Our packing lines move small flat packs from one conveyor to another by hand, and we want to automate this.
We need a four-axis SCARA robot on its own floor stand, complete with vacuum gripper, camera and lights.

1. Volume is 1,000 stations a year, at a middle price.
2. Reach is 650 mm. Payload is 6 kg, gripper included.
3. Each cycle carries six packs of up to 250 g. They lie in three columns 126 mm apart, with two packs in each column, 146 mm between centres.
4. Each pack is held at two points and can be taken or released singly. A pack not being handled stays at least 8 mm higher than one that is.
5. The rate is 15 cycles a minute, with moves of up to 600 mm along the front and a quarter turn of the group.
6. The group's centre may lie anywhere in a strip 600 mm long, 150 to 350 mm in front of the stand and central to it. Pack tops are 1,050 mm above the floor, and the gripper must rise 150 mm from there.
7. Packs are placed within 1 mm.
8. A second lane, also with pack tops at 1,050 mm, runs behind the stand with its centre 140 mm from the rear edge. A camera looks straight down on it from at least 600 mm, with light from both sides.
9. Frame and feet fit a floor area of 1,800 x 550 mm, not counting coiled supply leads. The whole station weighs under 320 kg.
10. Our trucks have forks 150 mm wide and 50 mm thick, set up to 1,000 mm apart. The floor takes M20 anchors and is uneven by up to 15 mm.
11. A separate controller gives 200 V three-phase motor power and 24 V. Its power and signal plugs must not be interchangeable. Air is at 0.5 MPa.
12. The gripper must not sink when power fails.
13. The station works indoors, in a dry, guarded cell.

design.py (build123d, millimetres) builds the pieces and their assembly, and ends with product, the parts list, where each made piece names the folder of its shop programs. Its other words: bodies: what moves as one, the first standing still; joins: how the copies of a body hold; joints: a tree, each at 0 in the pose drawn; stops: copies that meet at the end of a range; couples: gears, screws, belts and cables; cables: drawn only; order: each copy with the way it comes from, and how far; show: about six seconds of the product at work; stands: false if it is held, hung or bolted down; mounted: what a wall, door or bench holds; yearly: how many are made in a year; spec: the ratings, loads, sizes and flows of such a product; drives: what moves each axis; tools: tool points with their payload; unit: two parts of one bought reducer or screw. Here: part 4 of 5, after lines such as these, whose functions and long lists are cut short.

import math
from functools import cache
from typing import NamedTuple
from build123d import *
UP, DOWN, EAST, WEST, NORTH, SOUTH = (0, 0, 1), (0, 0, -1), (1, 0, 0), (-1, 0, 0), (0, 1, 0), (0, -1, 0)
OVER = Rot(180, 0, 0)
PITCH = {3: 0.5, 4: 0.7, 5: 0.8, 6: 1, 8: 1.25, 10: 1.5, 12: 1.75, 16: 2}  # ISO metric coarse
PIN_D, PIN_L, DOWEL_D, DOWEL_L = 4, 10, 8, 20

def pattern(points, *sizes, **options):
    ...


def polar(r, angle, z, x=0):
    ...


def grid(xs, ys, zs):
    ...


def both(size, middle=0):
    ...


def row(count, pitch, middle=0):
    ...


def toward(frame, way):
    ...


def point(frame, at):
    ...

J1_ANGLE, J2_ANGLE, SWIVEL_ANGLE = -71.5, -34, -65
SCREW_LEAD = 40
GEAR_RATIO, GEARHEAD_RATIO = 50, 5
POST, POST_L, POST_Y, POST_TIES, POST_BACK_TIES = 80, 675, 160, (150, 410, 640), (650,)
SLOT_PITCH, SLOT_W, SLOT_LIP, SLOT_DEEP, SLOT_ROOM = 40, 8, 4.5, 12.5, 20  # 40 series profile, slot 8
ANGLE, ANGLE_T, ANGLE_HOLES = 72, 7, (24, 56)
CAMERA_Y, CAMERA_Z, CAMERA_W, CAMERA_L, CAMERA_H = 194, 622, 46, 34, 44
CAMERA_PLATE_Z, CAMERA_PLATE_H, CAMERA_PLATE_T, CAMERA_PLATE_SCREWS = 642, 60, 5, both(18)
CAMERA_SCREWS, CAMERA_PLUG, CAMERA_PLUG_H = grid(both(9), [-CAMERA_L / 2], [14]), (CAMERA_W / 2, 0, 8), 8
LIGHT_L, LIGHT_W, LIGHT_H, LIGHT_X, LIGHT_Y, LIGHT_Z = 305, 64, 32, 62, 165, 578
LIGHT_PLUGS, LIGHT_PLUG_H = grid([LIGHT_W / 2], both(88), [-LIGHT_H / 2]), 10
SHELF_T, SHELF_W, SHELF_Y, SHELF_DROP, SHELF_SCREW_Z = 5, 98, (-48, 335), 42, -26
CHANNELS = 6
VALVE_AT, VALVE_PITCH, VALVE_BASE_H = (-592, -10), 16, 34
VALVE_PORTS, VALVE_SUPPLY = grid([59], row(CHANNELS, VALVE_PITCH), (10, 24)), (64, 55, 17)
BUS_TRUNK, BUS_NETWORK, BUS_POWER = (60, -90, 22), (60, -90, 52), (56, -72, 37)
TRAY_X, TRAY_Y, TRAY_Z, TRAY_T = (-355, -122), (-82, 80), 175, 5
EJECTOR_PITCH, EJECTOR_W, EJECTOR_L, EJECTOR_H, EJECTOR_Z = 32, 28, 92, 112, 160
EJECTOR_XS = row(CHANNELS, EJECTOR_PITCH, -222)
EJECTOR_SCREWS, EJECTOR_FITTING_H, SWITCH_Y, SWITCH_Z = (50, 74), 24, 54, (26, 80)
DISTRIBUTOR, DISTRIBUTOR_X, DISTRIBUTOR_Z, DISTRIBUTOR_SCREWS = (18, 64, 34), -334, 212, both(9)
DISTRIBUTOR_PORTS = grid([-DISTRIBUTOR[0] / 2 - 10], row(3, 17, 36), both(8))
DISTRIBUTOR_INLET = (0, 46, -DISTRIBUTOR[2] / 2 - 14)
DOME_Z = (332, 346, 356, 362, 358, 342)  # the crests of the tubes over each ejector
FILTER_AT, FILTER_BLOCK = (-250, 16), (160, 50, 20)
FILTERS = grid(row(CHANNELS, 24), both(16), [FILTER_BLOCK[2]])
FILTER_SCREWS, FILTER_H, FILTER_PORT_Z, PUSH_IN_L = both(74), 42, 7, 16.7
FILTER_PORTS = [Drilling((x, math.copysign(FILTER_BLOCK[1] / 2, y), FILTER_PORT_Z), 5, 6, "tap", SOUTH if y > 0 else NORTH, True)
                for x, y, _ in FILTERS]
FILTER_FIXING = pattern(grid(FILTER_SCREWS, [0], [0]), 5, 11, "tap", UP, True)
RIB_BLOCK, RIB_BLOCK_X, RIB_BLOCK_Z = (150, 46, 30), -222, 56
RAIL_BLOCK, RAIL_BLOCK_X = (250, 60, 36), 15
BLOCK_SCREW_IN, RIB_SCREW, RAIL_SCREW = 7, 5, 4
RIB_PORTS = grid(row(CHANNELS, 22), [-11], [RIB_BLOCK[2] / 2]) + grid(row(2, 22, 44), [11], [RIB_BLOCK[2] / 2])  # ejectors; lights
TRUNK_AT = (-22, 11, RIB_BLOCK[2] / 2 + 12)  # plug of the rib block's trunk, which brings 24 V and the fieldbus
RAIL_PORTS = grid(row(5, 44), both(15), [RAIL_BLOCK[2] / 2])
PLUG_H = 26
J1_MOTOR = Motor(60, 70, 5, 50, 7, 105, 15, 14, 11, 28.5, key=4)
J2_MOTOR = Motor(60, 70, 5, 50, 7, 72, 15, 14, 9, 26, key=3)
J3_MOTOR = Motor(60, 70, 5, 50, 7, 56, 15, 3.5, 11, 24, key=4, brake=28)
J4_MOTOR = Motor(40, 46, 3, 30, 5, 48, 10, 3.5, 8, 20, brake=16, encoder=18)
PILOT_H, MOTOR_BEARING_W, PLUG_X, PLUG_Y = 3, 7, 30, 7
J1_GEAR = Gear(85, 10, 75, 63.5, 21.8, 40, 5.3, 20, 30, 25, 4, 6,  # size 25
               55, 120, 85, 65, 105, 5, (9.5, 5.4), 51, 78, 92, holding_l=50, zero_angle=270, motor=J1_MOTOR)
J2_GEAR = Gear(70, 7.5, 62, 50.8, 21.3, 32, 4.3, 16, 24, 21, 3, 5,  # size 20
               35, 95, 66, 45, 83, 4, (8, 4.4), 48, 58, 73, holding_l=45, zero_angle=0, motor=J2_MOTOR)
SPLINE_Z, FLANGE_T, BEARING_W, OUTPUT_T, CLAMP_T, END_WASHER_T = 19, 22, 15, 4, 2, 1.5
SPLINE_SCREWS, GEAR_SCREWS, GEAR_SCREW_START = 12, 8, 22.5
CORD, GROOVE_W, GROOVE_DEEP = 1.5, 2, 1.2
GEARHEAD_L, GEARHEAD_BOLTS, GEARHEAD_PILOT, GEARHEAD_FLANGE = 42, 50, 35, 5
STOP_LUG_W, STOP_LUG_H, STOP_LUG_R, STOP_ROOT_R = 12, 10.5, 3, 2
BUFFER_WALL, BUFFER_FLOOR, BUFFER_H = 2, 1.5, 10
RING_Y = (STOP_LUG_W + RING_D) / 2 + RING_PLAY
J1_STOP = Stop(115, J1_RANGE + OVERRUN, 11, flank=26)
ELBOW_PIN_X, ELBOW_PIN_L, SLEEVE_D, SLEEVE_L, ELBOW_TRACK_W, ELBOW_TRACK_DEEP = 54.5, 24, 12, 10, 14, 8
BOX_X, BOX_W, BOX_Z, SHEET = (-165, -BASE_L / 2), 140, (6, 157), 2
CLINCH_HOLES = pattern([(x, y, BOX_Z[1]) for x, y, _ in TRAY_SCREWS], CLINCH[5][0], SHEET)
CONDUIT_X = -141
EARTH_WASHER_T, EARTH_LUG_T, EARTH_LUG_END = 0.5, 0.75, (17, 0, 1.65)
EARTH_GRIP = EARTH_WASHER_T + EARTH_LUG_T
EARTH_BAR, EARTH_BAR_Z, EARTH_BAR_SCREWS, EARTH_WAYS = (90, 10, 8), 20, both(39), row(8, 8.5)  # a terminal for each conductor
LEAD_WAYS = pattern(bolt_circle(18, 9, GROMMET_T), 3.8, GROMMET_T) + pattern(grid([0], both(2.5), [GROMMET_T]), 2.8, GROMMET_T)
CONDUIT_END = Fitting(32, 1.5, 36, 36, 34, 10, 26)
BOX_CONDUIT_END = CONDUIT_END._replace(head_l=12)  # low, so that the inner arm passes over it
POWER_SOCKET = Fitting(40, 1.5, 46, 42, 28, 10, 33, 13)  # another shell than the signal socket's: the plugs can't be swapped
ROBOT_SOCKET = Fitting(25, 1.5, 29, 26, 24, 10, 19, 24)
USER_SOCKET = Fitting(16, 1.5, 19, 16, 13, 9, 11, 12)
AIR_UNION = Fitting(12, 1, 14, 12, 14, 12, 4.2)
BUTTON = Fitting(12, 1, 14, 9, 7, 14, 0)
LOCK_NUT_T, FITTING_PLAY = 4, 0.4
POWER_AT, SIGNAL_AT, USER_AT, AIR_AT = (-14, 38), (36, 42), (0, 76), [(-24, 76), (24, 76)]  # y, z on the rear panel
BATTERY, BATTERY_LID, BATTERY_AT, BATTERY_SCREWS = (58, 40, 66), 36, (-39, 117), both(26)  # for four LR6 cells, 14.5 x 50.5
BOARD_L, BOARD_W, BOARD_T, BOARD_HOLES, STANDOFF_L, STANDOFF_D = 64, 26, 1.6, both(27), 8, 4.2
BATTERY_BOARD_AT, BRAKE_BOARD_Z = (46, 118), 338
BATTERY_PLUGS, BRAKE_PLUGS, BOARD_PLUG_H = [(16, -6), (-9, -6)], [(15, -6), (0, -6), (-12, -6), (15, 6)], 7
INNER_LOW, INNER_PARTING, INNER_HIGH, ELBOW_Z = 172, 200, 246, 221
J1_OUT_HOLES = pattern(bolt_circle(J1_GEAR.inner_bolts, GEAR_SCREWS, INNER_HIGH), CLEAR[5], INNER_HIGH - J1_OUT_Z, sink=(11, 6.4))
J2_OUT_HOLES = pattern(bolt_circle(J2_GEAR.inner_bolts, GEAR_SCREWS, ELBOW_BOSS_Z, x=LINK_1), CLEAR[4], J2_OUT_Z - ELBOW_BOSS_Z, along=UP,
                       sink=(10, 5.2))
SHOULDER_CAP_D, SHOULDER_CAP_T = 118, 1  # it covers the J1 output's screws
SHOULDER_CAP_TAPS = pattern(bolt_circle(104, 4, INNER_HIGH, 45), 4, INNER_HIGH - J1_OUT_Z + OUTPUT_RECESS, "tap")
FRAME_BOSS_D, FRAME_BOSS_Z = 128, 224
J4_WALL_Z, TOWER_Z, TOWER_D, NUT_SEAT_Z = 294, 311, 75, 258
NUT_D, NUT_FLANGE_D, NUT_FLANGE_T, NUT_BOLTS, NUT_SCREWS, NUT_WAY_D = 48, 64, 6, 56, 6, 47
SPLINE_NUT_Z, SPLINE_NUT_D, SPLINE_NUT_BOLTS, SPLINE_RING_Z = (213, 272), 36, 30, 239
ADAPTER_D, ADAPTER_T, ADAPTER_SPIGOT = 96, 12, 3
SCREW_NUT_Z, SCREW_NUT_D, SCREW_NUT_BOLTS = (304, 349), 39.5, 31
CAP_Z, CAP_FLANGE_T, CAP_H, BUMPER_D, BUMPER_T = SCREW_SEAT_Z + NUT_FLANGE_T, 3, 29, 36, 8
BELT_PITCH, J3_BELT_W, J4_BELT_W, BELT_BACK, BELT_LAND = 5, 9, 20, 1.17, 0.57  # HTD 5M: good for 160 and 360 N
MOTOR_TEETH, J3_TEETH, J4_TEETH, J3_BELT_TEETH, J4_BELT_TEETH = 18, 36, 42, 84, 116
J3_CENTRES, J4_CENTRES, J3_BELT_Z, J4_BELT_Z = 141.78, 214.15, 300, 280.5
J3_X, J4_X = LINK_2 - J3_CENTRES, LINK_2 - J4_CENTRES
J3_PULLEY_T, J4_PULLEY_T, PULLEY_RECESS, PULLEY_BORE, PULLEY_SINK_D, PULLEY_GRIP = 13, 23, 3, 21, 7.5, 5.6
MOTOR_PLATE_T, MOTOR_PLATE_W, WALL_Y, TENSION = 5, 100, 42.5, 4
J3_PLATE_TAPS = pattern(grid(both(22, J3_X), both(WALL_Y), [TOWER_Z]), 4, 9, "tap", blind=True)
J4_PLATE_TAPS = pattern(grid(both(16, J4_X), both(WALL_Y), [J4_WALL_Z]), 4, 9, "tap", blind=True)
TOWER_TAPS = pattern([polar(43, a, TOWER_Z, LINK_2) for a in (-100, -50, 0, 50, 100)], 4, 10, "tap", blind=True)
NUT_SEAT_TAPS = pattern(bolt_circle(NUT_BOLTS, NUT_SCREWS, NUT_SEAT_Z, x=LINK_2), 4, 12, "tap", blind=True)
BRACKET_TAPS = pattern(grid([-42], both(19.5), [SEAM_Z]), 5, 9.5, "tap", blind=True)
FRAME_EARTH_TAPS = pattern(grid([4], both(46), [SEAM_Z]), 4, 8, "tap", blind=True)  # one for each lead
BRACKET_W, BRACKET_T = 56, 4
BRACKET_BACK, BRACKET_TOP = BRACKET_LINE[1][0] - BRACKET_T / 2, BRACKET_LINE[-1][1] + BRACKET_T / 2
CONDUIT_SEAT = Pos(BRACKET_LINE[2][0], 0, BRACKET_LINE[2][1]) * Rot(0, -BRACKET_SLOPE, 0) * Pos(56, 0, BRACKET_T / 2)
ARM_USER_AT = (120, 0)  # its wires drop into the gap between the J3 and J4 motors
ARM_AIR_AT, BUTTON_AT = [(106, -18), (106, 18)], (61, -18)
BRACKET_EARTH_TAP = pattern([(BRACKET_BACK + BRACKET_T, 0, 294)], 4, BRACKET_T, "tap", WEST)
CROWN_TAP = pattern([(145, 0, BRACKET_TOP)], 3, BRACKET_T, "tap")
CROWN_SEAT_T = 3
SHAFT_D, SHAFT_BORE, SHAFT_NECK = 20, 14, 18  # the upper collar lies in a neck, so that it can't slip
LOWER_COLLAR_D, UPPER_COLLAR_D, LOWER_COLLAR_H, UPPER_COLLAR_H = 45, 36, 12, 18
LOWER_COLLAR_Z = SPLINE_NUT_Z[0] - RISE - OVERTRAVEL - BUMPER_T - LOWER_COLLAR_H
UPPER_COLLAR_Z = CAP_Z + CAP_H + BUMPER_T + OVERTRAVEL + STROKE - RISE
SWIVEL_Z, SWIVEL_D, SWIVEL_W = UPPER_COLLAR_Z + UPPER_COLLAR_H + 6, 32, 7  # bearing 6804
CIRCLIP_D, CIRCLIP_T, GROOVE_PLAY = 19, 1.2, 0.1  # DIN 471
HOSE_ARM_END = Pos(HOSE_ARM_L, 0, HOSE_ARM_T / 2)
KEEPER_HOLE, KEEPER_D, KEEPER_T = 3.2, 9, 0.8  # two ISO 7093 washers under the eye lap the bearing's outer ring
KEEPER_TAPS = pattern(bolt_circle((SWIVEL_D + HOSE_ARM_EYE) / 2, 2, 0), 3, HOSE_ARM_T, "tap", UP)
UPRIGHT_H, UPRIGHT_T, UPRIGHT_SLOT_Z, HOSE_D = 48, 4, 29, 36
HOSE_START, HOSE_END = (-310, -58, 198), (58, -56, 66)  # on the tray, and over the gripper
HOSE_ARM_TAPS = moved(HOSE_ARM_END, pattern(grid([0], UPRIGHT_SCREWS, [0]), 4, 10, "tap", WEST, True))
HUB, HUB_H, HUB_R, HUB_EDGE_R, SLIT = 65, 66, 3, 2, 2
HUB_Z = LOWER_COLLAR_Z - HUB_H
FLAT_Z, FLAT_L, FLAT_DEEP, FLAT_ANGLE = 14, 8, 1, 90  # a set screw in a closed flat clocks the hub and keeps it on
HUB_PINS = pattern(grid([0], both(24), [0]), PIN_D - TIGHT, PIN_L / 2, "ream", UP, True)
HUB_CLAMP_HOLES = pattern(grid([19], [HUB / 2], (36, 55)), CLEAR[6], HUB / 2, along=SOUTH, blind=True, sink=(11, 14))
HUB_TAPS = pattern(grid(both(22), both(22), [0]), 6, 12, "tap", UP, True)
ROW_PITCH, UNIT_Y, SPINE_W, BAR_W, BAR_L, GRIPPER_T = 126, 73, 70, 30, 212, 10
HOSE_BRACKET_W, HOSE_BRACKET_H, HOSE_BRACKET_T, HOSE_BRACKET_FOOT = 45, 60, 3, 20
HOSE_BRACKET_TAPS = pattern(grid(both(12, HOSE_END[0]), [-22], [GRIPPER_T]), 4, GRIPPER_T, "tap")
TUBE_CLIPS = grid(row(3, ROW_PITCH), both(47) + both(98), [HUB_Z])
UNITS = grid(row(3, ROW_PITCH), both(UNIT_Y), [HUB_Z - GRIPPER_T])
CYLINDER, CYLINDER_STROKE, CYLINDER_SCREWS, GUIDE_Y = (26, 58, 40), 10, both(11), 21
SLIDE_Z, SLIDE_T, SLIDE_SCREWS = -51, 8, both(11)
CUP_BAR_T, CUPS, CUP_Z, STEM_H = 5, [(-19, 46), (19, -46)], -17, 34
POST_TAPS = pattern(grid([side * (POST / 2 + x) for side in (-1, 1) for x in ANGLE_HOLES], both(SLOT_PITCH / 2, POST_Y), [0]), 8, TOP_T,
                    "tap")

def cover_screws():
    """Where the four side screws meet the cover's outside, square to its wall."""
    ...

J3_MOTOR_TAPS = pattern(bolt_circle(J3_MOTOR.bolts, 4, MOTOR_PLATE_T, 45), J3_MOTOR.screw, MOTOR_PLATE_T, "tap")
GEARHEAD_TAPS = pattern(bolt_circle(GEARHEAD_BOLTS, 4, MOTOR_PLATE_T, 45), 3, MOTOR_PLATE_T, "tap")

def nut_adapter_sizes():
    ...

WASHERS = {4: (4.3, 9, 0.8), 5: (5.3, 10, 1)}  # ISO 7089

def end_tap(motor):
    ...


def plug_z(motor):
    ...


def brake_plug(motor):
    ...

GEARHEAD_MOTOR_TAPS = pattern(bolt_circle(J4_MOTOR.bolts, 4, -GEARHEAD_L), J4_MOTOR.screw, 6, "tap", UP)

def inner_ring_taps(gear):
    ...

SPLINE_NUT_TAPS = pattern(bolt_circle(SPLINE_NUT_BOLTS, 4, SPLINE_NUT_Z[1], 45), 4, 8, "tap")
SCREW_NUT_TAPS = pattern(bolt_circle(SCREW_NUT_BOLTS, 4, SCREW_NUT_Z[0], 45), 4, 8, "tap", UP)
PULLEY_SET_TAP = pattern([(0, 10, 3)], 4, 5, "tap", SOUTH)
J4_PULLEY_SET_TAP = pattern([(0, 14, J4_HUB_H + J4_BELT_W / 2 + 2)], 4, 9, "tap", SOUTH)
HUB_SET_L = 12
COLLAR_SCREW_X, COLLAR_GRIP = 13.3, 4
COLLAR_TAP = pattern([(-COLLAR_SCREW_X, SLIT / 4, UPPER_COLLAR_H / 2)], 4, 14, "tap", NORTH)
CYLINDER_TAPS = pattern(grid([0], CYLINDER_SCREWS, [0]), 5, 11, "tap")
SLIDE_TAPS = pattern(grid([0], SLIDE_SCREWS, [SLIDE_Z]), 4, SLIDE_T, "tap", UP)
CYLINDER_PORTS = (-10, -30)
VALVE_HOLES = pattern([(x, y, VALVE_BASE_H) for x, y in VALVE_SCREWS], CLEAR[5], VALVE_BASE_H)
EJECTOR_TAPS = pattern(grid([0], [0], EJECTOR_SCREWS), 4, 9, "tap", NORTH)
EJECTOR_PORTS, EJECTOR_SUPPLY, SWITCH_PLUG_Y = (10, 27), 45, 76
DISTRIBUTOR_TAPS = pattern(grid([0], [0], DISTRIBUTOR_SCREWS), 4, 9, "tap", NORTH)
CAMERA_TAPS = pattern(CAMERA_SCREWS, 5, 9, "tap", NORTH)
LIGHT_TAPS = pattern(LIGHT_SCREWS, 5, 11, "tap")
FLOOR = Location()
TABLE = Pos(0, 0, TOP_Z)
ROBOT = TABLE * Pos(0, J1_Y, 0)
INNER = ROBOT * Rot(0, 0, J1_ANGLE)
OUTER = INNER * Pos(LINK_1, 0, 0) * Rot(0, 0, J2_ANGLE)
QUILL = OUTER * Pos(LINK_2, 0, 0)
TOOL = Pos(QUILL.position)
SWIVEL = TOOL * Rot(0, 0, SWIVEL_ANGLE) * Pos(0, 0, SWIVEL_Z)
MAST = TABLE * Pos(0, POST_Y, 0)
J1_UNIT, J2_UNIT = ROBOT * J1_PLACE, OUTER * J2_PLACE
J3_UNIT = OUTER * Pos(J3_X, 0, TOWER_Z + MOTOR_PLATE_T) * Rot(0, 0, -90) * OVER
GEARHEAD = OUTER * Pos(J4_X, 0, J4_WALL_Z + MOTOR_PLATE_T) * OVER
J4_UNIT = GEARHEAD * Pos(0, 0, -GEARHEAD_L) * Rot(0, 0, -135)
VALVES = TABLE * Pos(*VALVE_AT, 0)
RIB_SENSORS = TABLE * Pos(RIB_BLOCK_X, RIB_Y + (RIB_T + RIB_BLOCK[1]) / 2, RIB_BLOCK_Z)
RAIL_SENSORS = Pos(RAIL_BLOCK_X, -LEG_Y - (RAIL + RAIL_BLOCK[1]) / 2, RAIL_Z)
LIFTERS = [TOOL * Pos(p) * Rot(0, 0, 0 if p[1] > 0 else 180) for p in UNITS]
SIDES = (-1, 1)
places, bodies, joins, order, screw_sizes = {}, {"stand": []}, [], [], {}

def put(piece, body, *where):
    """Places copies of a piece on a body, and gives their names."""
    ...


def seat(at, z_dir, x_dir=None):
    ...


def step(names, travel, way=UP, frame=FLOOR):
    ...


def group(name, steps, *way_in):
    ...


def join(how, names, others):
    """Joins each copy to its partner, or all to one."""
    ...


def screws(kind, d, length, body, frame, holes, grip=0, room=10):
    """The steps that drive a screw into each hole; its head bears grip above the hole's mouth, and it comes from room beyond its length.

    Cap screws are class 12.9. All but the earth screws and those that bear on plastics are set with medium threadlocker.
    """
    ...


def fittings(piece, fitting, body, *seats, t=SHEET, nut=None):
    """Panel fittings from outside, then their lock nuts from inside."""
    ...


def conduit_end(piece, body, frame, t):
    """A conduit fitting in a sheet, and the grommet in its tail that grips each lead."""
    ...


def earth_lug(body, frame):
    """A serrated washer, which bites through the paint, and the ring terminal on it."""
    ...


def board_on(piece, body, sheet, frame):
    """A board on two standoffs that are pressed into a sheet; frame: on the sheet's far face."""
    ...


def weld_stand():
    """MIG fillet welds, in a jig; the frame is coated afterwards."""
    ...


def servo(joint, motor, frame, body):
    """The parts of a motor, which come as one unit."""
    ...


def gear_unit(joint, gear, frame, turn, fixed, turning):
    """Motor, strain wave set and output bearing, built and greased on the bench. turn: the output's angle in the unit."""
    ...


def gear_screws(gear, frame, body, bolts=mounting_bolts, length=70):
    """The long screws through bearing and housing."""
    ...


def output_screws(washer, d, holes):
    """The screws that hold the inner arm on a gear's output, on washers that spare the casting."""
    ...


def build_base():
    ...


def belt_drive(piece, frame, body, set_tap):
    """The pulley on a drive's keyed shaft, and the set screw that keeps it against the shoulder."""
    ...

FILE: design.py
def loop_belt(piece, x, z, width):
    """The endless belt is looped over the free end of its motor's pulley on the bench, and goes in with the drive.

    The nut's pulley has no flanges and slides into the loop; then the motor plate is drawn back in its slots.
    """
    return {"put": put(piece, "outer arm", OUTER * Pos(x, 0, z - width / 2)), "in_place": "wound"}


def stop_buffer(stop, body, frame, z, casting):
    """The two rings are glued into their cup, and the cup onto the lug under a face at z."""
    floor = frame * Pos(stop.x, 0, z - STOP_LUG_H)
    cup = join("glue", put("Stop buffer", body, floor * Pos(0, 0, -BUFFER_FLOOR)), [casting])
    rings = join("glue", put("Crush ring", body, *[floor * Pos(0, y, 0) for y in both(RING_Y)]), cup)
    return group(f"{body} buffer", [{"put": cup}, step(rings, 15)], 15, DOWN)


def elbow_stop():
    """The pin is pressed into the frame's boss, and its sleeve bonded on."""
    end = OUTER * Pos(ELBOW_PIN_X, 0, FRAME_BOSS_Z - SLEEVE_L)
    pin = join("press", put("Elbow stop pin", "outer arm", end), ["Outer frame-1"])
    return [step(pin, ELBOW_PIN_L, DOWN), step(join("glue", put("Elbow stop sleeve", "outer arm", end), pin), 15, DOWN)]


def slotted_screws(taps):
    washers = put("Washer", "outer arm", *[OUTER * Pos(h.at) * Pos(0, 0, MOTOR_PLATE_T) for h in taps])
    return [step(washers, 15), *screws("Cap", 4, 12, "outer arm", OUTER, taps, MOTOR_PLATE_T + WASHERS[4][2])]


def build_arms():
    arm = "outer arm"
    j4_pulley, j3_pulley = QUILL * Pos(0, 0, SPLINE_NUT_Z[1] - PULLEY_RECESS), QUILL * Pos(0, 0, SCREW_NUT_Z[0] + PULLEY_RECESS) * OVER
    j4_plate, j3_plate, adapter = OUTER * Pos(J4_X, 0, J4_WALL_Z), OUTER * Pos(J3_X, 0, TOWER_Z), QUILL * Pos(0, 0, TOWER_Z)
    order.extend(group("arms", [
        {"put": put("Outer frame", arm, OUTER)},
        *elbow_stop(),
        *group("J2 unit", gear_unit("J2", J2_GEAR, J2_UNIT, J2_ANGLE, arm, "inner arm"), 130, DOWN),
        *gear_screws(J2_GEAR, J2_UNIT, arm),
        step(put("Inner arm", "inner arm", INNER), 70, DOWN),
        *output_screws("Washer", 4, J2_OUT_HOLES),
        *stop_buffer(J1_STOP, "inner arm", INNER, INNER_LOW, "Inner arm-1")], 90))
    order.extend(output_screws("Output washer", 5, J1_OUT_HOLES))
    order.append(step(put("Shoulder cap", "inner arm", INNER * Pos(0, 0, INNER_HIGH)), 20))
    order.extend(screws("Button", 4, 10, "inner arm", INNER, SHOULDER_CAP_TAPS, SHOULDER_CAP_T))

    order.append(step(put("Spline nut ring", arm, QUILL) + put("Spline nut", "spline nut", QUILL), 110))
    order.extend(screws("Cap", 4, 16, arm, OUTER, NUT_SEAT_TAPS, NUT_FLANGE_T))
    order.append(step(put("J4 nut pulley", "spline nut", j4_pulley), 50))
    order.extend(screws("Cap", 4, 12, "spline nut", QUILL, SPLINE_NUT_TAPS, PULLEY_GRIP))
    # The sun's hub is clamped on the motor's shaft by the gearhead's own screw
    sun = join("press", put("Gearhead sun", "J4 rotor", GEARHEAD), ["J4 rotor-1"])
    gearhead = put("Gearhead case", arm, GEARHEAD) + put("Gearhead carrier", "J4 carrier", GEARHEAD) + sun
    order.extend(group("J4 drive", [
        {"put": gearhead}, *belt_drive("J4 motor pulley", GEARHEAD, "J4 carrier", J4_PULLEY_SET_TAP),
        step(put("J4 motor plate", arm, j4_plate), 35, DOWN), *screws("Cap", 3, 10, arm, j4_plate, GEARHEAD_TAPS, GEARHEAD_FLANGE, 40),
        step(servo("J4", J4_MOTOR, J4_UNIT, arm), 30), *screws("Cap", 3, 10, arm, GEARHEAD, GEARHEAD_MOTOR_TAPS, J4_MOTOR.flange, 80),
        loop_belt("J4 belt", J4_X, J4_BELT_Z, J4_BELT_W)], 60))
    order.extend(slotted_screws(J4_PLATE_TAPS))
    order.extend(group("J3 drive", [
        {"put": servo("J3", J3_MOTOR, J3_UNIT, arm)}, *belt_drive("Motor pulley", J3_UNIT, "J3 rotor", PULLEY_SET_TAP),
        step(put("J3 motor plate", arm, j3_plate), 35, DOWN), *screws("Cap", 5, 12, arm, j3_plate, J3_MOTOR_TAPS, J3_MOTOR.flange),
        loop_belt("J3 belt", J3_X, J3_BELT_Z, J3_BELT_W)], 140))
    cap = put("Stop cap", arm, QUILL * Pos(0, 0, CAP_Z))
    order.extend(group("screw nut", [  # the nut never leaves its shaft
        {"put": put("Shaft", "shaft", TOOL * Rot(0, 0, FLAT_ANGLE)) + put("Screw nut ring", arm, QUILL)
                + put("Screw nut", "screw nut", QUILL)},
        step(put("Nut adapter", arm, adapter), 295, DOWN), step(cap, 220),
        *screws("Cap", 4, 16, arm, adapter, nut_adapter_sizes()[2], NUT_FLANGE_T + CAP_FLANGE_T),
        step(join("glue", put("Lift bumper", arm, QUILL * Pos(0, 0, CAP_Z + CAP_H)), cap), 185),
        step(put("J3 nut pulley", "screw nut", j3_pulley), 280, DOWN),
        *screws("Cap", 4, 12, "screw nut", QUILL, SCREW_NUT_TAPS, PULLEY_GRIP)], 330))
    order.extend(screws("Cap", 4, 20, arm, OUTER, TOWER_TAPS, ADAPTER_T))
    order.extend(slotted_screws(J3_PLATE_TAPS))

    bracket = put("Connector bracket", arm, OUTER)
    on_top = lambda spots: [OUTER * Pos(*p, BRACKET_TOP) for p in spots]
    order.extend(group("bracket", [
        {"put": bracket}, *board_on("Brake board", arm, bracket, OUTER * seat((BRACKET_BACK, 0, BRAKE_BOARD_Z), EAST, UP)),
        *earth_lug(arm, OUTER * seat(BRACKET_EARTH_TAP[0].at, EAST, NORTH)),
        *screws("Button", 4, 6, arm, OUTER, BRACKET_EARTH_TAP, EARTH_GRIP),
        *conduit_end("Conduit end", arm, OUTER * CONDUIT_SEAT, BRACKET_T),
        *fittings("User socket", USER_SOCKET, arm, *on_top([ARM_USER_AT]), t=BRACKET_T),
        *fittings("Air union", AIR_UNION, arm, *on_top(ARM_AIR_AT), t=BRACKET_T),
        *fittings("Button", BUTTON, arm, *on_top([BUTTON_AT]), t=BRACKET_T)], 170))
    for side, tap in zip(SIDES, BRACKET_TAPS):  # set in from the side, and driven through the holes in the bracket's slope
        screw = screws("Cap", 5, 12, arm, OUTER, [tap], BRACKET_T)[0]
        order.append({"put": screw["put"], "path": [(0, 0, 15), toward(OUTER, (0, 90 * side, 0))]})
    for tap in FRAME_EARTH_TAPS:
        order.extend(earth_lug(arm, OUTER * seat(tap.at, UP, WEST)) + screws("Cap", 4, 8, arm, OUTER, [tap], EARTH_GRIP))
    order.append(step(put("Cover", arm, OUTER), 290))
    order.extend(screws("Button", 3, 8, arm, OUTER, cover_screws()) + screws("Button", 3, 8, arm, OUTER, CROWN_TAP, CROWN_SEAT_T))

def build_tool():
    shaft = ["Shaft-1"]
    halves = [QUILL * Pos(0, 0, UPPER_COLLAR_Z) * Rot(0, 0, turn) for turn in (0, 180)]
    order.extend(step(join("clamp", put("Upper collar", "shaft", half), shaft), 20, NORTH, half) for half in halves)
    for half in halves:
        order.extend(screws("Cap", 4, 12, "shaft", half, COLLAR_TAP, COLLAR_GRIP + COLLAR_TAP[0].at[1]))
    collar = join("clamp", put("Lower collar", "shaft", QUILL * Pos(0, 0, LOWER_COLLAR_Z)), shaft)
    bumper = join("glue", put("Lift bumper", "shaft", QUILL * Pos(0, 0, LOWER_COLLAR_Z + LOWER_COLLAR_H)), collar)
    order.extend(group("lower stop", [{"put": collar}, step(bumper, 10)], 95, DOWN))
    order.append(step(join("snap", put("Circlip", "shaft", SWIVEL * Pos(0, 0, -CIRCLIP_T)), shaft), 20))
    arm = put("Hose arm", "hose arm", SWIVEL)
    rings = join("press", put("Swivel outer ring", "hose arm", SWIVEL), arm) + put("Swivel inner ring", "shaft", SWIVEL)
    keepers = put("Keeper washer", "hose arm", *[SWIVEL * Pos(h.at) * Pos(0, 0, -KEEPER_T) for h in KEEPER_TAPS])
    end = SWIVEL * HOSE_ARM_END
    order.extend(group("hose arm", [{"put": arm}, step(rings, 15, DOWN), step(keepers, 15, DOWN),
                                    *screws("Button", 3, 8, "hose arm", SWIVEL, KEEPER_TAPS, KEEPER_T),
                                    step(put("Hose upright", "hose arm", end * Plane.YZ.location), 15, EAST, end),
                                    *screws("Button", 4, 12, "hose arm", SWIVEL, HOSE_ARM_TAPS, UPRIGHT_T)], 25))
    order.append(step(join("snap", put("Circlip", "shaft", SWIVEL * Pos(0, 0, SWIVEL_W)), shaft), 15))
    hub = TOOL * Pos(0, 0, HUB_Z)
    plate_at = hub * Pos(0, 0, -GRIPPER_T)
    clamp, plate = join("clamp", put("Gripper hub", "shaft", hub), shaft), put("Gripper plate", "shaft", plate_at)
    pins = join("press", put("Clocking pin", "shaft", *[hub * Pos(h.at) * Pos(0, 0, -PIN_L / 2) for h in HUB_PINS]), clamp)
    steps = [{"put": clamp}, step(pins, PIN_L, DOWN), step(plate, 20, DOWN), *screws("Cap", 6, 20, "shaft", hub, HUB_TAPS, GRIPPER_T),
             step(put("Hose bracket", "shaft", plate_at), 20),
             *screws("Button", 4, 12, "shaft", plate_at, HOSE_BRACKET_TAPS, HOSE_BRACKET_T)]
    for k, unit in enumerate(LIFTERS, 1):
        lifter = f"lifter {k}"
        spots = [unit * Pos(x, y, SLIDE_Z) for x, y in CUPS]
        stems = put("Cup stem", lifter, *spots)
        steps += group(lifter, [
            {"put": put("Cup bar", lifter, unit * Pos(0, 0, SLIDE_Z - CUP_BAR_T))}, step(stems, 40),
            step(put("Stem nut", lifter, *[s * Pos(0, 0, -CUP_BAR_T - 5) for s in spots]), 30, DOWN),
            step(join("press", put("Suction cup", lifter, *[s * Pos(0, 0, CUP_Z) for s in spots]), stems), 20, DOWN),
            step(put("Cylinder body", "shaft", unit) + put("Cylinder slide", lifter, unit), 50),
            *screws("Cap", 4, 12, lifter, unit, SLIDE_TAPS, CUP_BAR_T)], 120, DOWN)
        steps += screws("Cap", 5, 20, "shaft", unit, CYLINDER_TAPS, GRIPPER_T)
    steps.append(step(join("glue", put("Tube clip", "shaft", *[TOOL * Pos(p) for p in TUBE_CLIPS]), plate), 10))
    order.extend(group("gripper", steps, 75, DOWN))
    order.append(step(put("Hub set screw", "shaft", hub * seat((0, SHAFT_D / 2 - FLAT_DEEP + HUB_SET_L, FLAT_Z), NORTH)), 30, NORTH))
    order.extend(screws("Cap", 6, 35, "shaft", hub, HUB_CLAMP_HOLES, -HUB_CLAMP_HOLES[0].sink[1], 90))


def build_post():
    half = POST / 2
    slots = lambda side, heights: pattern(grid([side * half], both(SLOT_PITCH / 2), heights), 8, 0, along=(-side, 0, 0))
    slot_nuts = lambda holes: [MAST * seat(Vector(h.at) + Vector(h.along) * SLOT_LIP, -Vector(h.along), UP) for h in holes]
    steps = [{"put": put("Post", "stand", MAST)}]
    for side, hand in zip(SIDES, ("Left", "Right")):
        low, high = slots(side, ANGLE_HOLES), slots(side, [LIGHT_Z + SHELF_SCREW_Z])
        shelf = MAST * Pos(side * half, 0, LIGHT_Z)
        light = shelf * seat((side * LIGHT_X, LIGHT_Y, 0), UP, (side, 0, 0))
        steps += [step(put("Slot nut", "stand", *slot_nuts(low)), 80, DOWN),
                  step(put("Post angle", "stand", MAST * seat((side * half, 0, 0), UP, (side, 0, 0))), 20, (side, 0, 0)),
                  *screws("Button", 8, 18, "stand", MAST, low, ANGLE_T), step(put("Slot nut", "stand", *slot_nuts(high)), 150),
                  step(put(f"{hand} light bracket", "stand", shelf), 20, (side, 0, 0)),
                  *screws("Button", 8, 16, "stand", MAST, high, SHELF_T),
                  step(put("Bar light", "stand", light) + put("Light window", "stand", light), 50, DOWN),
                  *screws("Button", 5, 12, "stand", light, LIGHT_TAPS, SHELF_T)]
    top, camera = slots(1, [CAMERA_PLATE_Z + z for z in CAMERA_PLATE_SCREWS]), MAST * Pos(0, CAMERA_Y, CAMERA_Z)
    steps += [step(put("Slot nut", "stand", *slot_nuts(top)), 70),
              step(put("Camera plate", "stand", MAST * Pos(0, 0, CAMERA_PLATE_Z)), 20, EAST),
              *screws("Button", 8, 16, "stand", MAST, top, CAMERA_PLATE_T),
              step(put("Camera", "stand", camera) + put("Camera lens", "stand", camera), 150, NORTH),
              *screws("Button", 5, 12, "stand", camera, CAMERA_TAPS, CAMERA_PLATE_T)]
    for side, heights in zip(SIDES, (POST_TIES, POST_BACK_TIES)):
        ties = put("Tie mount", "stand", *[MAST * seat((0, side * half, z), (0, side, 0), UP) for z in heights])
        steps.append(step(join("glue", ties, ["Post-1"]), 20, (0, side, 0)))
    order.extend(group("post", steps, 100))
    order.extend(screws("Button", 8, 16, "stand", TABLE, POST_TAPS, ANGLE_T, ANGLE))


def build_services():
    tray = [{"put": put("Tray", "stand", ROBOT)}]
    for x in EJECTOR_XS:
        spot = ROBOT * Pos(x, TRAY_Y[1], EJECTOR_Z)
        tray += [step(put("Ejector", "stand", spot) + put("Vacuum switch", "stand", spot), 100, NORTH),
                 *screws("Button", 4, 12, "stand", spot, EJECTOR_TAPS, TRAY_T)]
    spot = ROBOT * Pos(DISTRIBUTOR_X, TRAY_Y[1], DISTRIBUTOR_Z)
    tray += [step(put("Air distributor", "stand", spot), 100, NORTH), *screws("Button", 4, 12, "stand", spot, DISTRIBUTOR_TAPS, TRAY_T)]
    filters = ROBOT * Pos(*FILTER_AT, TRAY_Z + TRAY_T)
    unions = [step(put("Push-in fitting", "stand", filters * seat(h.at, -Vector(h.along), EAST)), 10, -Vector(h.along))
              for h in FILTER_PORTS]
    tray += [*group("filters", [{"put": put("Filter block", "stand", filters)}, *unions], 80),
             *screws("Button", 5, 12, "stand", filters, FILTER_FIXING, TRAY_T),
             step(put("Vacuum filter", "stand", *[filters * Pos(p) for p in FILTERS]), 60)]
    order.append(step(put("Tray spacer", "stand", *[ROBOT * Pos(h.at) for h in CLINCH_HOLES]), 40))
    order.extend(group("tray", tray, 100, WEST))
    order.extend(screws("Button", 5, 30, "stand", ROBOT, CLINCH_HOLES, TRAY_Z + TRAY_T - BOX_Z[1]))
    stations = [VALVES * Pos(0, y, 0) for y in row(CHANNELS, VALVE_PITCH)]
    order.append(step(put("Valve base", "stand", VALVES) + put("Valve", "stand", *stations) + put("Valve solenoid", "stand",
            *stations) + put("Bus unit", "stand", VALVES), 90))
    order.extend(screws("Cap", 5, 40, "stand", VALVES, VALVE_HOLES))
    for piece, frame, size, ports, side, screw in (("Rib block", RIB_SENSORS, RIB_BLOCK, RIB_PORTS, 1, (RIB_SCREW, 55)),
                                                   ("Rail block", RAIL_SENSORS, RAIL_BLOCK, RAIL_PORTS, -1, (RAIL_SCREW, 65))):
        order.append(step(put(piece, "stand", frame), 70, (0, side, 0)))
        order.extend(screws("Cap", *screw, "stand", frame,
                            pattern(grid(both(size[0] / 2 - BLOCK_SCREW_IN), [side * size[1] / 2], [0]), screw[0], 0, along=(0, -side, 0))))
        order.append(step(put("Sensor plug", "stand", *[frame * Pos(p) for p in ports]), 15))


weld_stand()
build_base()
build_arms()
build_tool()
build_post()
build_services()


# ================================================================ Cables, tubes and hoses
BLACK, CLEAR_TUBE, EARTH = "black rubber", "#dcdedd plastic", "#9bc41e plastic"
cables = []


def via(body, frame, *spots):
    """Stations of a cable on one body. A spot is a point, or a point and the way that the cable runs there."""
    pairs = [spot if len(spot) == 2 else (spot, None) for spot in spots]
    return [(body, point(frame, at), way and toward(frame, way)) for at, way in pairs]


def directed(stations):
    """Where no way is given, a cable runs on between its neighbours."""
    at = [Vector(station[1]) for station in stations]
    chords = [(b - a).normalized() for a, b in zip(at, at[1:])]
    ways = [Vector(station[2] or a + b).normalized() for station, a, b in zip(stations, chords[:1] + chords, chords + chords[-1:])]
    return [[station[0], station[1], tuple(round(v, 4) for v in way)] for station, way in zip(stations, ways)]


def lay(d, finish, *legs):
    cables.append({"d": d, "finish": finish, "through": directed([station for leg in legs for station in leg])})


def coil(frame, radii, turns, pitch, start=0):
    """Stations round a hank of cable, four to a turn."""
    angles = [math.radians(start + 90 * k) for k in range(round(4 * turns) + 1)]
    swell = lambda a: 1 + 0.09 * math.sin(0.37 * a)
    return via("stand", frame, *[((radii[0] * swell(a) * math.cos(a), radii[1] * swell(a) * math.sin(a), pitch * k / 4),
                                  (-math.sin(a), math.cos(a), 0)) for k, a in enumerate(angles)])


def motor_plug(body, frame, motor, side):
    return via(body, frame, ((PLUG_X, side * PLUG_Y, plug_z(motor)), WEST))


def board_plug(body, piece, at, way):
    return via(body, places[piece][0], *[((*at, BOARD_T + z), way) for z in (0, BOARD_PLUG_H)[::way[2]]])


def wire_robot():
    arm, arm_end = "outer arm", OUTER * CONDUIT_SEAT
    base_end = ROBOT * Pos(CONDUIT_X, 0, BOX_Z[1])
    conduit = directed(via("stand", base_end, ((0, 0, BOX_CONDUIT_END.head_l), UP), ((0, 0, 75), UP))
                       + via("inner arm", ROBOT, ((-42, 0, 328), EAST), ((55, -5, 322), (1, -0.2, 0)), ((148, -95, 372), (0, -1, 0.8)),
                             ((129, -166, 474), (-0.1, -0.7, 0.7)))
                       + via(arm, OUTER, ((-96, -8, 501), (1, 0.2, -0.1))) + via(arm, arm_end, ((0, 0, CONDUIT_END.head_l), DOWN)))
    lay(24, "black plastic", conduit)

    def socket(at, fitting, y=0, z=0, way=EAST):
        return via("stand", ROBOT, ((BOX_X[0] + fitting.tail, at[0] + y, at[1] + z), way))

    def through(k):
        """Up through the cable box and the conduit into the outer arm, by one way of the two grommets."""
        x, y, _ = LEAD_WAYS[k].at
        gripped = [(x, y, -CONDUIT_END.tail), (x, y, 0), (0.75 * x, 0.75 * y, CONDUIT_END.head_l)]
        beside = [(body, tuple(Vector(at) + Vector(x, y) / 2), way) for body, at, way in conduit[1:-1]]
        return via("stand", base_end, *[(p, UP) for p in gripped]) + beside + via(arm, arm_end, *[(p, DOWN) for p in gripped[::-1]])

    def riser(x, y):
        return via("stand", ROBOT, ((CONDUIT_X + 18 + x, y, 82), UP))

    *to_motors, to_frame, to_socket, to_panel, to_base = [via("stand", places["Earth bar"][0],
                                                              ((x, EARTH_BAR[1] / 2, EARTH_BAR[2] / 2), NORTH)) for x in EARTH_WAYS]
    # Power and feedback of each motor. The loop in the J1 leads lets the rear panel come off plugged in.
    # The leads in the conduit are twisted ETFE cores in a braid, with no jacket: 4 x 0.5 mm2 or 3 pairs of 0.14 mm2 make 4 mm.
    for side, at, fitting, finish, (j2, j3, j4) in ((1, POWER_AT, POWER_SOCKET, "orange plastic", (4, 7, 2)),
                                                    (-1, SIGNAL_AT, ROBOT_SOCKET, "green plastic", (5, 6, 3))):
        rise = lambda k: socket(at, fitting, 5 * k, 5 - 5 * abs(k)) + riser(5 * k, -8 * side)
        j1_loop = via("stand", ROBOT, ((-108, -24 * side, 70), UP), ((-84, -22 * side, 108), EAST), ((-60, -14 * side, 76), DOWN))
        to_j2 = via(arm, OUTER, (7 * side + 2, 22, 372), ((7 * side, 50, 337), DOWN))
        to_j3 = via(arm, OUTER, (22, -22, 368 + 3 * side), ((75, -46, 380 + 3 * side), (1, -0.1, 0.4)),
                    ((J3_X - 17 - 7 * side, -47, 409 + 2 * side), EAST))
        to_j4 = via(arm, OUTER, ((14, 26 + 3 * side, 374), (0.5, 0.9, -0.1)),
                    ((38 - 5 * side, 44 - 5 * side, 394), (0.8, 0.1 * side - 0.2, 0.7)))
        leads = [(4, rise(-1) + through(j2) + to_j2 + motor_plug(arm, J2_UNIT, J2_MOTOR, side)),
                 (4, rise(0) + through(j3) + to_j3 + motor_plug(arm, J3_UNIT, J3_MOTOR, side)),
                 (4, rise(1) + through(j4) + to_j4 + motor_plug(arm, J4_UNIT, J4_MOTOR, side)),
                 (5, socket(at, fitting, 0, -5) + j1_loop + motor_plug("stand", J1_UNIT, J1_MOTOR, side))]
        for (d, lead), terminal in zip(leads, to_motors):
            lay(d, finish, lead)
            if fitting is POWER_SOCKET:  # the phases come from the socket; the earth core joins them from the bar
                lay(1.5, EARTH, terminal, lead[1:])
    # Protective earth: one conductor in each terminal of the bar, in each lug, and in the power socket's earth contact.
    lugs = zip(("stand", "stand", arm, arm, arm), places["Earth lug"], (WEST, WEST, EAST, WEST, WEST))
    base_lug, panel_lug, bracket_lug, frame_lug, bonding_lug = [via(body, lug, (EARTH_LUG_END, way)) for body, lug, way in lugs]
    lay(3.5, EARTH, to_socket, via("stand", ROBOT, ((-116, POWER_AT[0], 47), WEST)), socket(POWER_AT, POWER_SOCKET, 0, 10, WEST))
    lay(3, EARTH, to_base, base_lug)
    lay(3, EARTH, to_panel, via("stand", ROBOT, ((-134, -38, 64), UP), ((-147, -46, 79), (-1, -0.4, 0))), panel_lug)
    lay(3, EARTH, to_frame, riser(0, -2), through(9),
        via(arm, OUTER, (-8, -22, 368), ((-26, -42, 322), DOWN), ((-28, -43, 280), DOWN)), frame_lug)
    lay(3, EARTH, bracket_lug, via(arm, OUTER, ((-38, 39, 280), (0.6, 0.4, -1))), bonding_lug)
    brake_in, j3_brake, j4_brake, button = BRAKE_PLUGS
    lay(3, BLACK, socket(SIGNAL_AT, ROBOT_SOCKET, 5, 5), riser(0, 13), through(10), via(arm, OUTER, ((-2, 3, 372), (-0.4, 0.1, -1))),
        board_plug(arm, "Brake board", brake_in, DOWN))
    lay(3, BLACK, board_plug(arm, "Brake board", j3_brake, UP),
        via(arm, OUTER, (10, -12, 342), (70, -46, 362), ((J3_X - 16, -49, 384), EAST)), via(arm, J3_UNIT, (brake_plug(J3_MOTOR), WEST)))
    lay(3, BLACK, board_plug(arm, "Brake board", j4_brake, UP),
        via(arm, OUTER, ((-28, 13, 337), (0.4, 0.5, 1)), (4, 34, 356), ((52, 38, 389), (1, 0, 0.7))),
        via(arm, J4_UNIT, (brake_plug(J4_MOTOR), WEST)))
    under = lambda at, fitting: ((*at, BRACKET_TOP - fitting.tail), UP)
    lay(3, BLACK, board_plug(arm, "Brake board", button, UP),
        via(arm, OUTER, (25, -2, 354), ((BUTTON_AT[0] - 1, BUTTON_AT[1], 395), UP), under(BUTTON_AT, BUTTON)))
    lay(4, "grey plastic", socket(USER_AT, USER_SOCKET), via("stand", ROBOT, ((-108, 0, 106), UP)), through(0),
        via(arm, OUTER, (36, 12, 368), ((88, 40, 368), EAST), ((ARM_USER_AT[0] - 2, 16, 382), (0.2, -1, 0.7)), ((*ARM_USER_AT, 408), UP),
            under(ARM_USER_AT, USER_SOCKET)))
    for side, low, high, way in zip(SIDES, AIR_AT, ARM_AIR_AT, (8, 1)):
        lay(4, "blue plastic", socket(low, AIR_UNION), via("stand", ROBOT, ((-114, 13 * side, 104), UP)), through(way),
            via(arm, OUTER, ((32, 24 * side, 385), (0.7, 0.7 * side, 0)), ((high[0] - 18, 46 * side, 407), EAST),
                ((high[0], 26 * side, 407), (0, -side, 0.2)), under(high, AIR_UNION)))
    pack = (BOX_X[0] + 18, BATTERY_AT[0] + BATTERY[1] / 2, BATTERY_BOARD_AT[1] + BATTERY_PLUGS[0][0] - 12)
    for side, finish in zip(SIDES, ("red plastic", "black plastic")):
        lay(1.5, finish, via("stand", ROBOT * Pos(0, 0, side), (pack, NORTH), ((pack[0], 14, pack[2]), NORTH), ((-134, 40, 134), NORTH)),
            board_plug("stand", "Battery board", (BATTERY_PLUGS[0][0] + side, BATTERY_PLUGS[0][1]), DOWN))
    lay(4, "red plastic", board_plug("stand", "Battery board", BATTERY_PLUGS[1], UP), via("stand", ROBOT, ((-116, 38, 76), DOWN)),
        socket(SIGNAL_AT, ROBOT_SOCKET, way=WEST))


def pipe_gripper():
    """The sleeved bundle from the tray over the arms, and its tubes to the cylinders and cups.

    The sleeve is limp cloth: the bundle bends as tightly as its 4 mm tubes do."""
    lay(HOSE_D, "black fabric",
        via("stand", ROBOT, (HOSE_START, EAST), ((-236, -56, 198), EAST), ((-138, -52, 275), (0.3, 0.05, 1)), ((-55, -32, 346), EAST)),
        via("inner arm", ROBOT, ((45, -34, 330), (1, -0.15, -0.05)), ((128, -118, 392), (0, -1, 0.9)), (100, -200, 497)),
        via("outer arm", OUTER, ((-62, -30, 540), EAST), ((40, -12, 472), EAST), (150, 4, 494)),
        via("hose arm", SWIVEL, (-32, 52, 14), ((62, 44, 62), (1, -0.4, 0.3)), ((118, 6, 60), (0.6, -0.3, -0.7)), ((127, 0, 0), DOWN)),
        via("shaft", TOOL, (24, -100, 368), (20, -84, 234), (HOSE_END, DOWN)))
    top = HUB_Z + 9
    for k, (unit, (x, y, _)) in enumerate(zip(LIFTERS, UNITS)):
        lifter, side = f"lifter {k + 1}", math.copysign(1, x - HOSE_END[0])
        past = HOSE_END[0] + HOSE_BRACKET_W / 2 + 8  # the tubes to the far row go round the bracket
        lane = [((past, -HUB / 2, top), NORTH), ((past, HUB / 2 - 8, top), NORTH)] * (y > 0)
        lane.append((((past if y > 0 else HOSE_END[0]) + 20 * side, math.copysign(48, y), top), (side, 0, 0)))
        mouth = lambda j: via("shaft", TOOL, (tuple(Vector(HOSE_END) + Vector(polar(4 + 2 * j, 60 * k, 0))), DOWN), *lane)
        (x1, y1), (x2, y2), stem = *CUPS, SLIDE_Z + STEM_H
        for j, z in enumerate(CYLINDER_PORTS):
            lay(4, CLEAR_TUBE, mouth(j), via("shaft", unit, ((6 * j, 30, 22 + 8 * j), NORTH), ((4 * j, 54 + 14 * j, 6 - 6 * j), DOWN),
                                             ((0, CYLINDER[1] / 2 + 7, z), SOUTH)))
        lay(4, CLEAR_TUBE, mouth(2), via("shaft", unit, ((-10, 18, 36), (-0.3, 1, 0))), via(lifter, unit, ((x1, y1, stem), DOWN)))
        lay(4, CLEAR_TUBE, mouth(3), via("shaft", unit, ((18, 6, 24), (0.5, 1, 0)), ((26, 26, 4), DOWN), ((x2 + 3, -2, -12), SOUTH)),
            via(lifter, unit, ((x2, y2 + 13, stem + 13), SOUTH), ((x2, y2, stem), DOWN)))


def into_plug(port):
    return via("stand", RIB_SENSORS * Pos(port), ((0, 0, PLUG_H), DOWN))


def pipe_station():
    into_hose = lambda r, k: via("stand", ROBOT * seat(HOSE_START, EAST), (polar(r, 30 * k, 0), UP))
    fitting_z = EJECTOR_Z + EJECTOR_H + EJECTOR_FITTING_H
    for k, (x, y, z) in enumerate(FILTERS):
        channel, far = divmod(k, 2)
        port = (EJECTOR_XS[channel], TRAY_Y[1] + EJECTOR_PORTS[1 - far], fitting_z)
        inlet = (FILTER_AT[0] + x, FILTER_AT[1] + y, TRAY_Z + TRAY_T + z + FILTER_H)
        crest = ((port[0] + inlet[0]) / 2, (port[1] + inlet[1]) / 2, DOME_Z[channel] - 4 - 14 * far)
        lay(6, CLEAR_TUBE, via("stand", ROBOT, (port, UP), (crest, SOUTH), (inlet, DOWN)))
        side, lane_z = SIDES[far], FILTER_PORT_Z + 5 + 4 * channel
        outlet, lane_y, end = side * (FILTER_BLOCK[1] / 2 + PUSH_IN_L), side * 53, -FILTER_BLOCK[0] / 2
        lay(4, CLEAR_TUBE, via("stand", places["Filter block"][0], ((x, outlet, FILTER_PORT_Z), (0, side, 0)),
                               ((x - 20, lane_y, lane_z), WEST), *[((end - 12, lane_y, lane_z), WEST),
                                                                   ((end - 40, -30, lane_z), SOUTH)] if far else
                               [((end - 22, -46, lane_z), WEST), ((end - 38, -60, 18), SOUTH)]), into_hose(8, k))
        lay(4, CLEAR_TUBE, via("stand", VALVES, (VALVE_PORTS[k], EAST)),
            via("stand", TABLE, ((-420, 26 + 4 * channel, 8 + 5 * far), (1, 0.3, 0)), ((-358 - 5 * far, 42 + 4 * channel, 80), UP)),
            via("stand", ROBOT * Pos(-4 * (k % 3), 0, 4 * (k // 3)), ((-366, 120, 152), SOUTH), ((-372, 10, 158), (-0.1, -1, 0.1)),
                ((-384, -38, 182), (0, -1, 0.7))),
            into_hose(13, k))
    for x, port in zip(EJECTOR_XS, RIB_PORTS):  # each ejector's valves and switch
        lay(4, BLACK, via("stand", ROBOT * Pos(x, TRAY_Y[1], EJECTOR_Z), ((0, SWITCH_PLUG_Y, SWITCH_Z[1] + 10), UP),
                          ((0, SWITCH_PLUG_Y + 28, EJECTOR_H + 4), NORTH)), into_plug(port))
    for k, (x, port, crest) in enumerate(zip(EJECTOR_XS, DISTRIBUTOR_PORTS[1::2] + DISTRIBUTOR_PORTS[::2], DOME_Z)):  # its air
        y, supply_y = TRAY_Y[1] + port[1], TRAY_Y[1] + EJECTOR_SUPPLY
        lay(8, CLEAR_TUBE, via("stand", places["Air distributor"][0], (port, WEST)),
            via("stand", ROBOT, ((DISTRIBUTOR_X - 56 - 12 * (k // 3), y, DISTRIBUTOR_Z + 42), (0.25, 0, 1)),
                ((x - 36 - 4 * k, (y + supply_y) / 2, crest), EAST), ((x, supply_y, fitting_z), DOWN)))
    lay(14, BLACK, via("stand", VALVES, (BUS_TRUNK, EAST)),
        via("stand", TABLE, (-440, -100, 70), ((-330, -104, 136), EAST), ((-244, -20, 134), NORTH), ((-244, 82, 134), NORTH)),
        via("stand", RIB_SENSORS, (TRUNK_AT, DOWN)))
    lay(6, "#16805f plastic", via("stand", VALVES, (BUS_NETWORK, EAST)), via("stand", TABLE, (-440, -88, 78)),
        coil(TABLE * seat((-333, -116, 42), (0.42, 0.91, 0), UP), (84, 70), 4, -6))  # network lead to the controller, coiled


def wire_station():
    def down_post(x):
        return via("stand", MAST, ((x, POST / 2 + 6, 440), DOWN), ((x, POST / 2 + 6, 190), DOWN),
                   ((-POST, POST / 2 + 10, 130 + x / 2), WEST))

    def into_rib_block(port):
        return via("stand", RIB_SENSORS * Pos(port), ((20, 16, PLUG_H + 28), (-0.8, -0.6, 0))) + into_plug(port)

    def down_leg(x, y):
        """From under the top plate down the inside of the front left leg."""
        return via("stand", FLOOR, ((x, y, 990), DOWN), ((x, y, 860), DOWN))

    left, right = RIB_PORTS[CHANNELS:]
    x, y, z = LIGHT_PLUGS[0]
    light_end = lambda side: ((side * (POST / 2 + LIGHT_X + x + LIGHT_PLUG_H), LIGHT_Y + y, LIGHT_Z + z), (side, 0, 0))
    lay(5, BLACK, via("stand", MAST, light_end(-1), ((-166, 40, 564), SOUTH), ((-96, -60, 574), (1, -0.4, 0.3)), (-20, -66, 625),
                      (62, -54, 684), (100, -10, 655), (70, 44, 604), ((20, 60, 560), DOWN)), down_post(20), into_rib_block(left))
    lay(5, CLEAR_TUBE, via("stand", MAST, light_end(1), ((166, 56, 545), (0, -0.6, -1)), (80, 46, 505)), down_post(10),
        into_rib_block(right))
    hank, gathered = seat((-610, -10, 485), (0.6, 0.78, -0.2), (0.78, -0.6, 0)), via("stand", FLOOR, ((-200, -180, 326), (-1, 0.15, 0.35)))
    # The camera's own Ethernet lead to the controller, hung up with the others.
    lay(6, BLACK, via("stand", places["Camera"][0] * Pos(CAMERA_PLUG), ((CAMERA_PLUG_H, 0, 0), EAST)),
        via("stand", MAST, ((53, 170, 630), SOUTH), ((51, 100, 626), SOUTH), ((48, 68, 596), (-0.3, -0.3, -1)), ((0, 48, 510), DOWN)),
        down_post(0),
        via("stand", TABLE, ((-410, 150, 84), WEST), ((-470, 88, 92), SOUTH), ((-496, -8, -42), (-0.5, -0.2, -1))), down_leg(-626, -96),
        coil(hank * Pos(0, 0, -26), (100, 118), 2, 7, 270))
    feed = (via("stand", FLOOR, (-342, -150, 395), (-520, -130, 580), ((-648, -128, 800), UP), ((-640, -100, 960), (0.2, 0.3, 1)),
                (-530, -60, 1150))
            + via("stand", VALVES, ((BUS_POWER[0] + 26, -62, 10), UP), (BUS_POWER, WEST)))
    for k, port in enumerate(RAIL_PORTS):  # the first feeds the bus unit; the others go to the cell, gathered into one and hung up
        x, y, z = point(RAIL_SENSORS * Pos(port), (0, 0, PLUG_H))
        lay(5, BLACK, via("stand", FLOOR, ((x, y, z), UP), ((x - 32, y + 4, z + 26 + 2 * k), WEST)), gathered, [] if k else feed)
    lay(14, BLACK, gathered, via("stand", FLOOR, (-342, -150, 385)), coil(hank, (104, 122), 4.75, 9, 90))
    # The two air hoses, from the valves and the ejectors to their brass couplings.
    valves = via("stand", VALVES, (VALVE_SUPPLY, EAST)) + via("stand", TABLE, ((-486, 2, 14), (0, -1, -0.2)),
                                                              ((-505, -46, -42), (-0.6, -0.2, -1))) + down_leg(-646, -96)
    ejectors = (via("stand", places["Air distributor"][0], (DISTRIBUTOR_INLET, DOWN))
                + via("stand", TABLE, ((-440, -4, 38), (-1, -0.3, -0.4)), ((-512, -24, -42), (-0.6, -0.2, -1)))
                + down_leg(-636, -82))
    for k, (start, at, way) in enumerate(((valves, (-392, -305, 205), (0.3, -0.3, -1)), (ejectors, (-165, -258, 212), (1, -0.1, -0.3)))):
        hoop = seat((-516 + 10 * k, -208 - 6 * k, 520), (0.5, 0.84, -0.1), (-0.3, 0.29, 0.936))
        lay(13, BLACK, start, coil(hoop, (250, 58 - 26 * k), 3.25, -14)[1:], via("stand", FLOOR, (at, way)))
        lay(20, "brass", via("stand", FLOOR, (at, way), (tuple(Vector(at) + Vector(way) * 48), way)))


wire_robot()
pipe_gripper()
pipe_station()
wire_station()


# ================================================================ Pieces
def made(material, finish, *names):
    return {name: {"folder": name.lower().replace(" ", "_"), "material": material, "finish": finish} for name in names}


def bought(name, material, finish, grams, *threads, **more):
    return {"bought": name, "material": material, "finish": finish, "grams": grams, "threads": [t for some in threads for t in some],
            **more}


def tapped(holes, pitch=None):
    return [{"male": False, "d": h.d, "pitch": pitch or PITCH[h.d], "from": h.at, "to": tuple(Vector(h.at) + Vector(h.along) * h.depth)}
            for h in holes]


def threaded(d, pitch, start, end):
    return [{"male": True, "d": d, "pitch": pitch, "from": (0, 0, start), "to": (0, 0, end)}]

def motor_pieces(joint, motor, rating, case, stator, rotor, brake=0):
    name = f"AC servo motor {rating}, 6000 rpm, with absolute encoder and plugs"
    return {f"{joint} motor case": bought(name, "aluminium", "black paint", case),
            f"{joint} stator": bought(name, "laminated steel, copper", "copper", stator),
            f"{joint} motor bearing": bought(name, "bearing steel", "bright steel", motor.journal),
            f"{joint} encoder": bought(name, "PBT", "#b8201a plastic", 70),
            f"{joint} rotor": bought(name, "steel with magnets", "bright steel", rotor, tapped(end_tap(motor)) if motor.key else []),
            **({f"{joint} brake": bought(name, "steel", "dark grey paint", brake)} if motor.brake else {})}


def gear_pieces(joint, gear, rating, spline, cup, wave, outer, inner):
    name = f"strain wave gear set with short cup for {GEAR_SCREWS} x M{gear.cup_screw} and keyed plug, size {rating}"
    bearing = f"bolted crossed roller bearing {gear.bearing_bore} x {gear.bearing_d} x {BEARING_W}, sealed"
    return {f"{joint} circular spline": bought(name, "cast iron", "grey steel", spline),
            f"{joint} flexspline": bought(name, "alloy steel", "bright steel", cup),
            f"{joint} wave generator": bought(name, "bearing steel", "bright steel", wave),
            f"{joint} bearing outer ring": bought(bearing, "bearing steel", "ground steel", outer),
            f"{joint} bearing inner ring": bought(bearing, "bearing steel", "ground steel", inner, tapped(inner_ring_taps(gear))),
            f"{joint} O-ring": {"bought": f"ORING {gear.o_ring}x{CORD}"},
            f"{joint} spigot O-ring": {"bought": f"ORING {gear.bearing_bore - 2 * CORD:g}x{CORD}"}}


def fitting_pieces(piece, fitting, name, material, finish, grams):
    size = f"M{fitting.thread}x{fitting.pitch}"
    return {piece: bought(f"{name}, {size}", material, finish, grams, threaded(fitting.thread, fitting.pitch, 0, -fitting.tail)),
            f"{piece} nut": bought(f"panel nut {size}", "brass", "nickel", round(fitting.thread ** 2 / 150, 1),
                                   tapped(pattern([(0, 0, LOCK_NUT_T)], fitting.thread, LOCK_NUT_T), fitting.pitch))}


SCREW_SPLINE = f"ball screw spline {SHAFT_D} mm, lead {SCREW_LEAD}, hollow, with two rotary nuts"
PLANETARY = f"planetary gearbox 42, {GEARHEAD_RATIO} to 1, 9 N m"
GUIDED = f"guided air cylinder, bore 12, stroke {CYLINDER_STROKE}"
MANIFOLD = "solenoid valve manifold, 6 stations, 24 V, with fieldbus and I/O unit"
EJECTOR = "IO-Link vacuum ejector with supply valve, release valve and vacuum switch, 24 V 0.12 A"
LIGHT = "machine vision bar light 300 mm, 24 V 20 W"
VISION = "machine vision camera with lens, power over Ethernet, 48 V 3 W"
WHITE, YELLOW = "#e9e9e4 paint", "#f0cc10 paint"

pieces = {
    **made("mild steel S235", WHITE, "Foot", "Leg", "End tube", "Front rail", "Rear rail", "Fork pocket", "Top beam", "Beam stub", "Gusset",
           "Top plate", "Rib"),
    **made("aluminium A356", "black paint", "Base"),  # the three castings in temper T6
    **made("aluminium A356", YELLOW, "Inner arm", "Outer frame"),
    **made("ABS", "#f0cc10 plastic", "Cover"),
    **made("steel DC01", "black paint", "Cable box", "Rear panel"),
    **made("structural steel S355", "black paint", "Connector bracket"),
    **made("mild steel S235", "zinc steel", "Bottom plate", "J3 motor plate", "J4 motor plate"),
    **made("mild steel S235", "blackened steel", "Crush ring"),  # seamless tube, normalised
    **made("steel C45", "blackened steel", "Stop block", "J1 output flange", "J2 output flange", "J1 clamp ring", "J2 clamp ring",
           "J1 gear housing", "J2 gear housing"),
    **made("aluminium 6061-T6", "aluminium", "J1 motor flange", "J2 motor flange", "Nut adapter", "Stop cap", "J3 nut pulley",
           "J4 nut pulley", "Hose upright", "Gripper hub", "Gripper plate", "Cup bar", "Filter block"),
    **made("aluminium 6063-T6", "aluminium", "Post"),
    **made("aluminium 5052-H32", "aluminium", "Left light bracket", "Right light bracket", "Camera plate", "Hose arm", "Hose bracket"),
    **made("rubber NBR", "black rubber", "Stop buffer"),
    **made("aluminium 5052-H32", WHITE, "Tray"),
    **made("FR4", "green", "Battery board", "Brake board"),
    **made("steel DC01", YELLOW, "Shoulder cap"),
    **motor_pieces("J1", J1_MOTOR, "600 W, 1.9 N m", 330, 1150, 520),
    **motor_pieces("J2", J2_MOTOR, "400 W, 1.27 N m", 260, 700, 340),
    **motor_pieces("J3", J3_MOTOR, "200 W, 0.64 N m, 24 V brake", 230, 420, 280, 400),
    **motor_pieces("J4", J4_MOTOR, "100 W, 0.32 N m, 24 V brake", 100, 120, 70, 130),
    **gear_pieces("J1", J1_GEAR, "25, 50 to 1, 39 N m", 210, 84, 126, 631, 369),
    **gear_pieces("J2", J2_GEAR, "20, 50 to 1, 25 N m", 140, 56, 84, 371, 249),
    "Shaft seal": bought("rotary shaft seal 15 x 26 x 7, type A, nbr", "rubber", "black rubber", 5.5),
    "End washer": bought("shaft end washer 4.3 x 18 x 1.5", "steel", "zinc steel", 3),
    "Gearhead case": bought(PLANETARY, "steel", "grey steel", 230, tapped(GEARHEAD_MOTOR_TAPS)),
    "Gearhead carrier": bought(PLANETARY, "steel", "bright steel", 100),
    "Gearhead sun": bought(PLANETARY, "steel", "bright steel", 18),
    "Shaft": bought(SCREW_SPLINE, "bearing steel", "bright steel", 570),
    "Spline nut ring": bought(SCREW_SPLINE, "bearing steel", "ground steel", 130),
    "Spline nut": bought(SCREW_SPLINE, "bearing steel", "ground steel", 200, tapped(SPLINE_NUT_TAPS)),
    "Screw nut ring": bought(SCREW_SPLINE, "bearing steel", "ground steel", 130),
    "Screw nut": bought(SCREW_SPLINE, "bearing steel", "ground steel", 260, tapped(SCREW_NUT_TAPS)),
    "Lift bumper": bought(f"urethane bumper washer 22 x {BUMPER_D} x {BUMPER_T}, 90 Shore A", "rubber", "black rubber", 6),
    **{piece: bought(f"timing pulley HTD 5M, {MOTOR_TEETH} teeth, {width} mm belt, bore 11 with keyway", "aluminium 6061", "aluminium",
                     grams, tapped(tap))
       for piece, width, grams, tap in (("Motor pulley", J3_BELT_W, 20, PULLEY_SET_TAP),
                                        ("J4 motor pulley", J4_BELT_W, 27, J4_PULLEY_SET_TAP))},
    "Set screw": {"bought": "ISO4026 M4x5"},
    "Hub set screw": {"bought": f"ISO4026 M6x{HUB_SET_L}"},
    **{f"{joint} belt": bought(f"timing belt round-tooth 5 mm, {width} wide, endless, {teeth * BELT_PITCH} long, {teeth} teeth", "rubber",
                               "black rubber", round(teeth * width / 54))
       for joint, teeth, width in (("J3", J3_BELT_TEETH, J3_BELT_W), ("J4", J4_BELT_TEETH, J4_BELT_W))},
    "Lower collar": bought("clamping shaft collar 20 x 45 x 12, with screw", "steel", "blackened steel", 110),
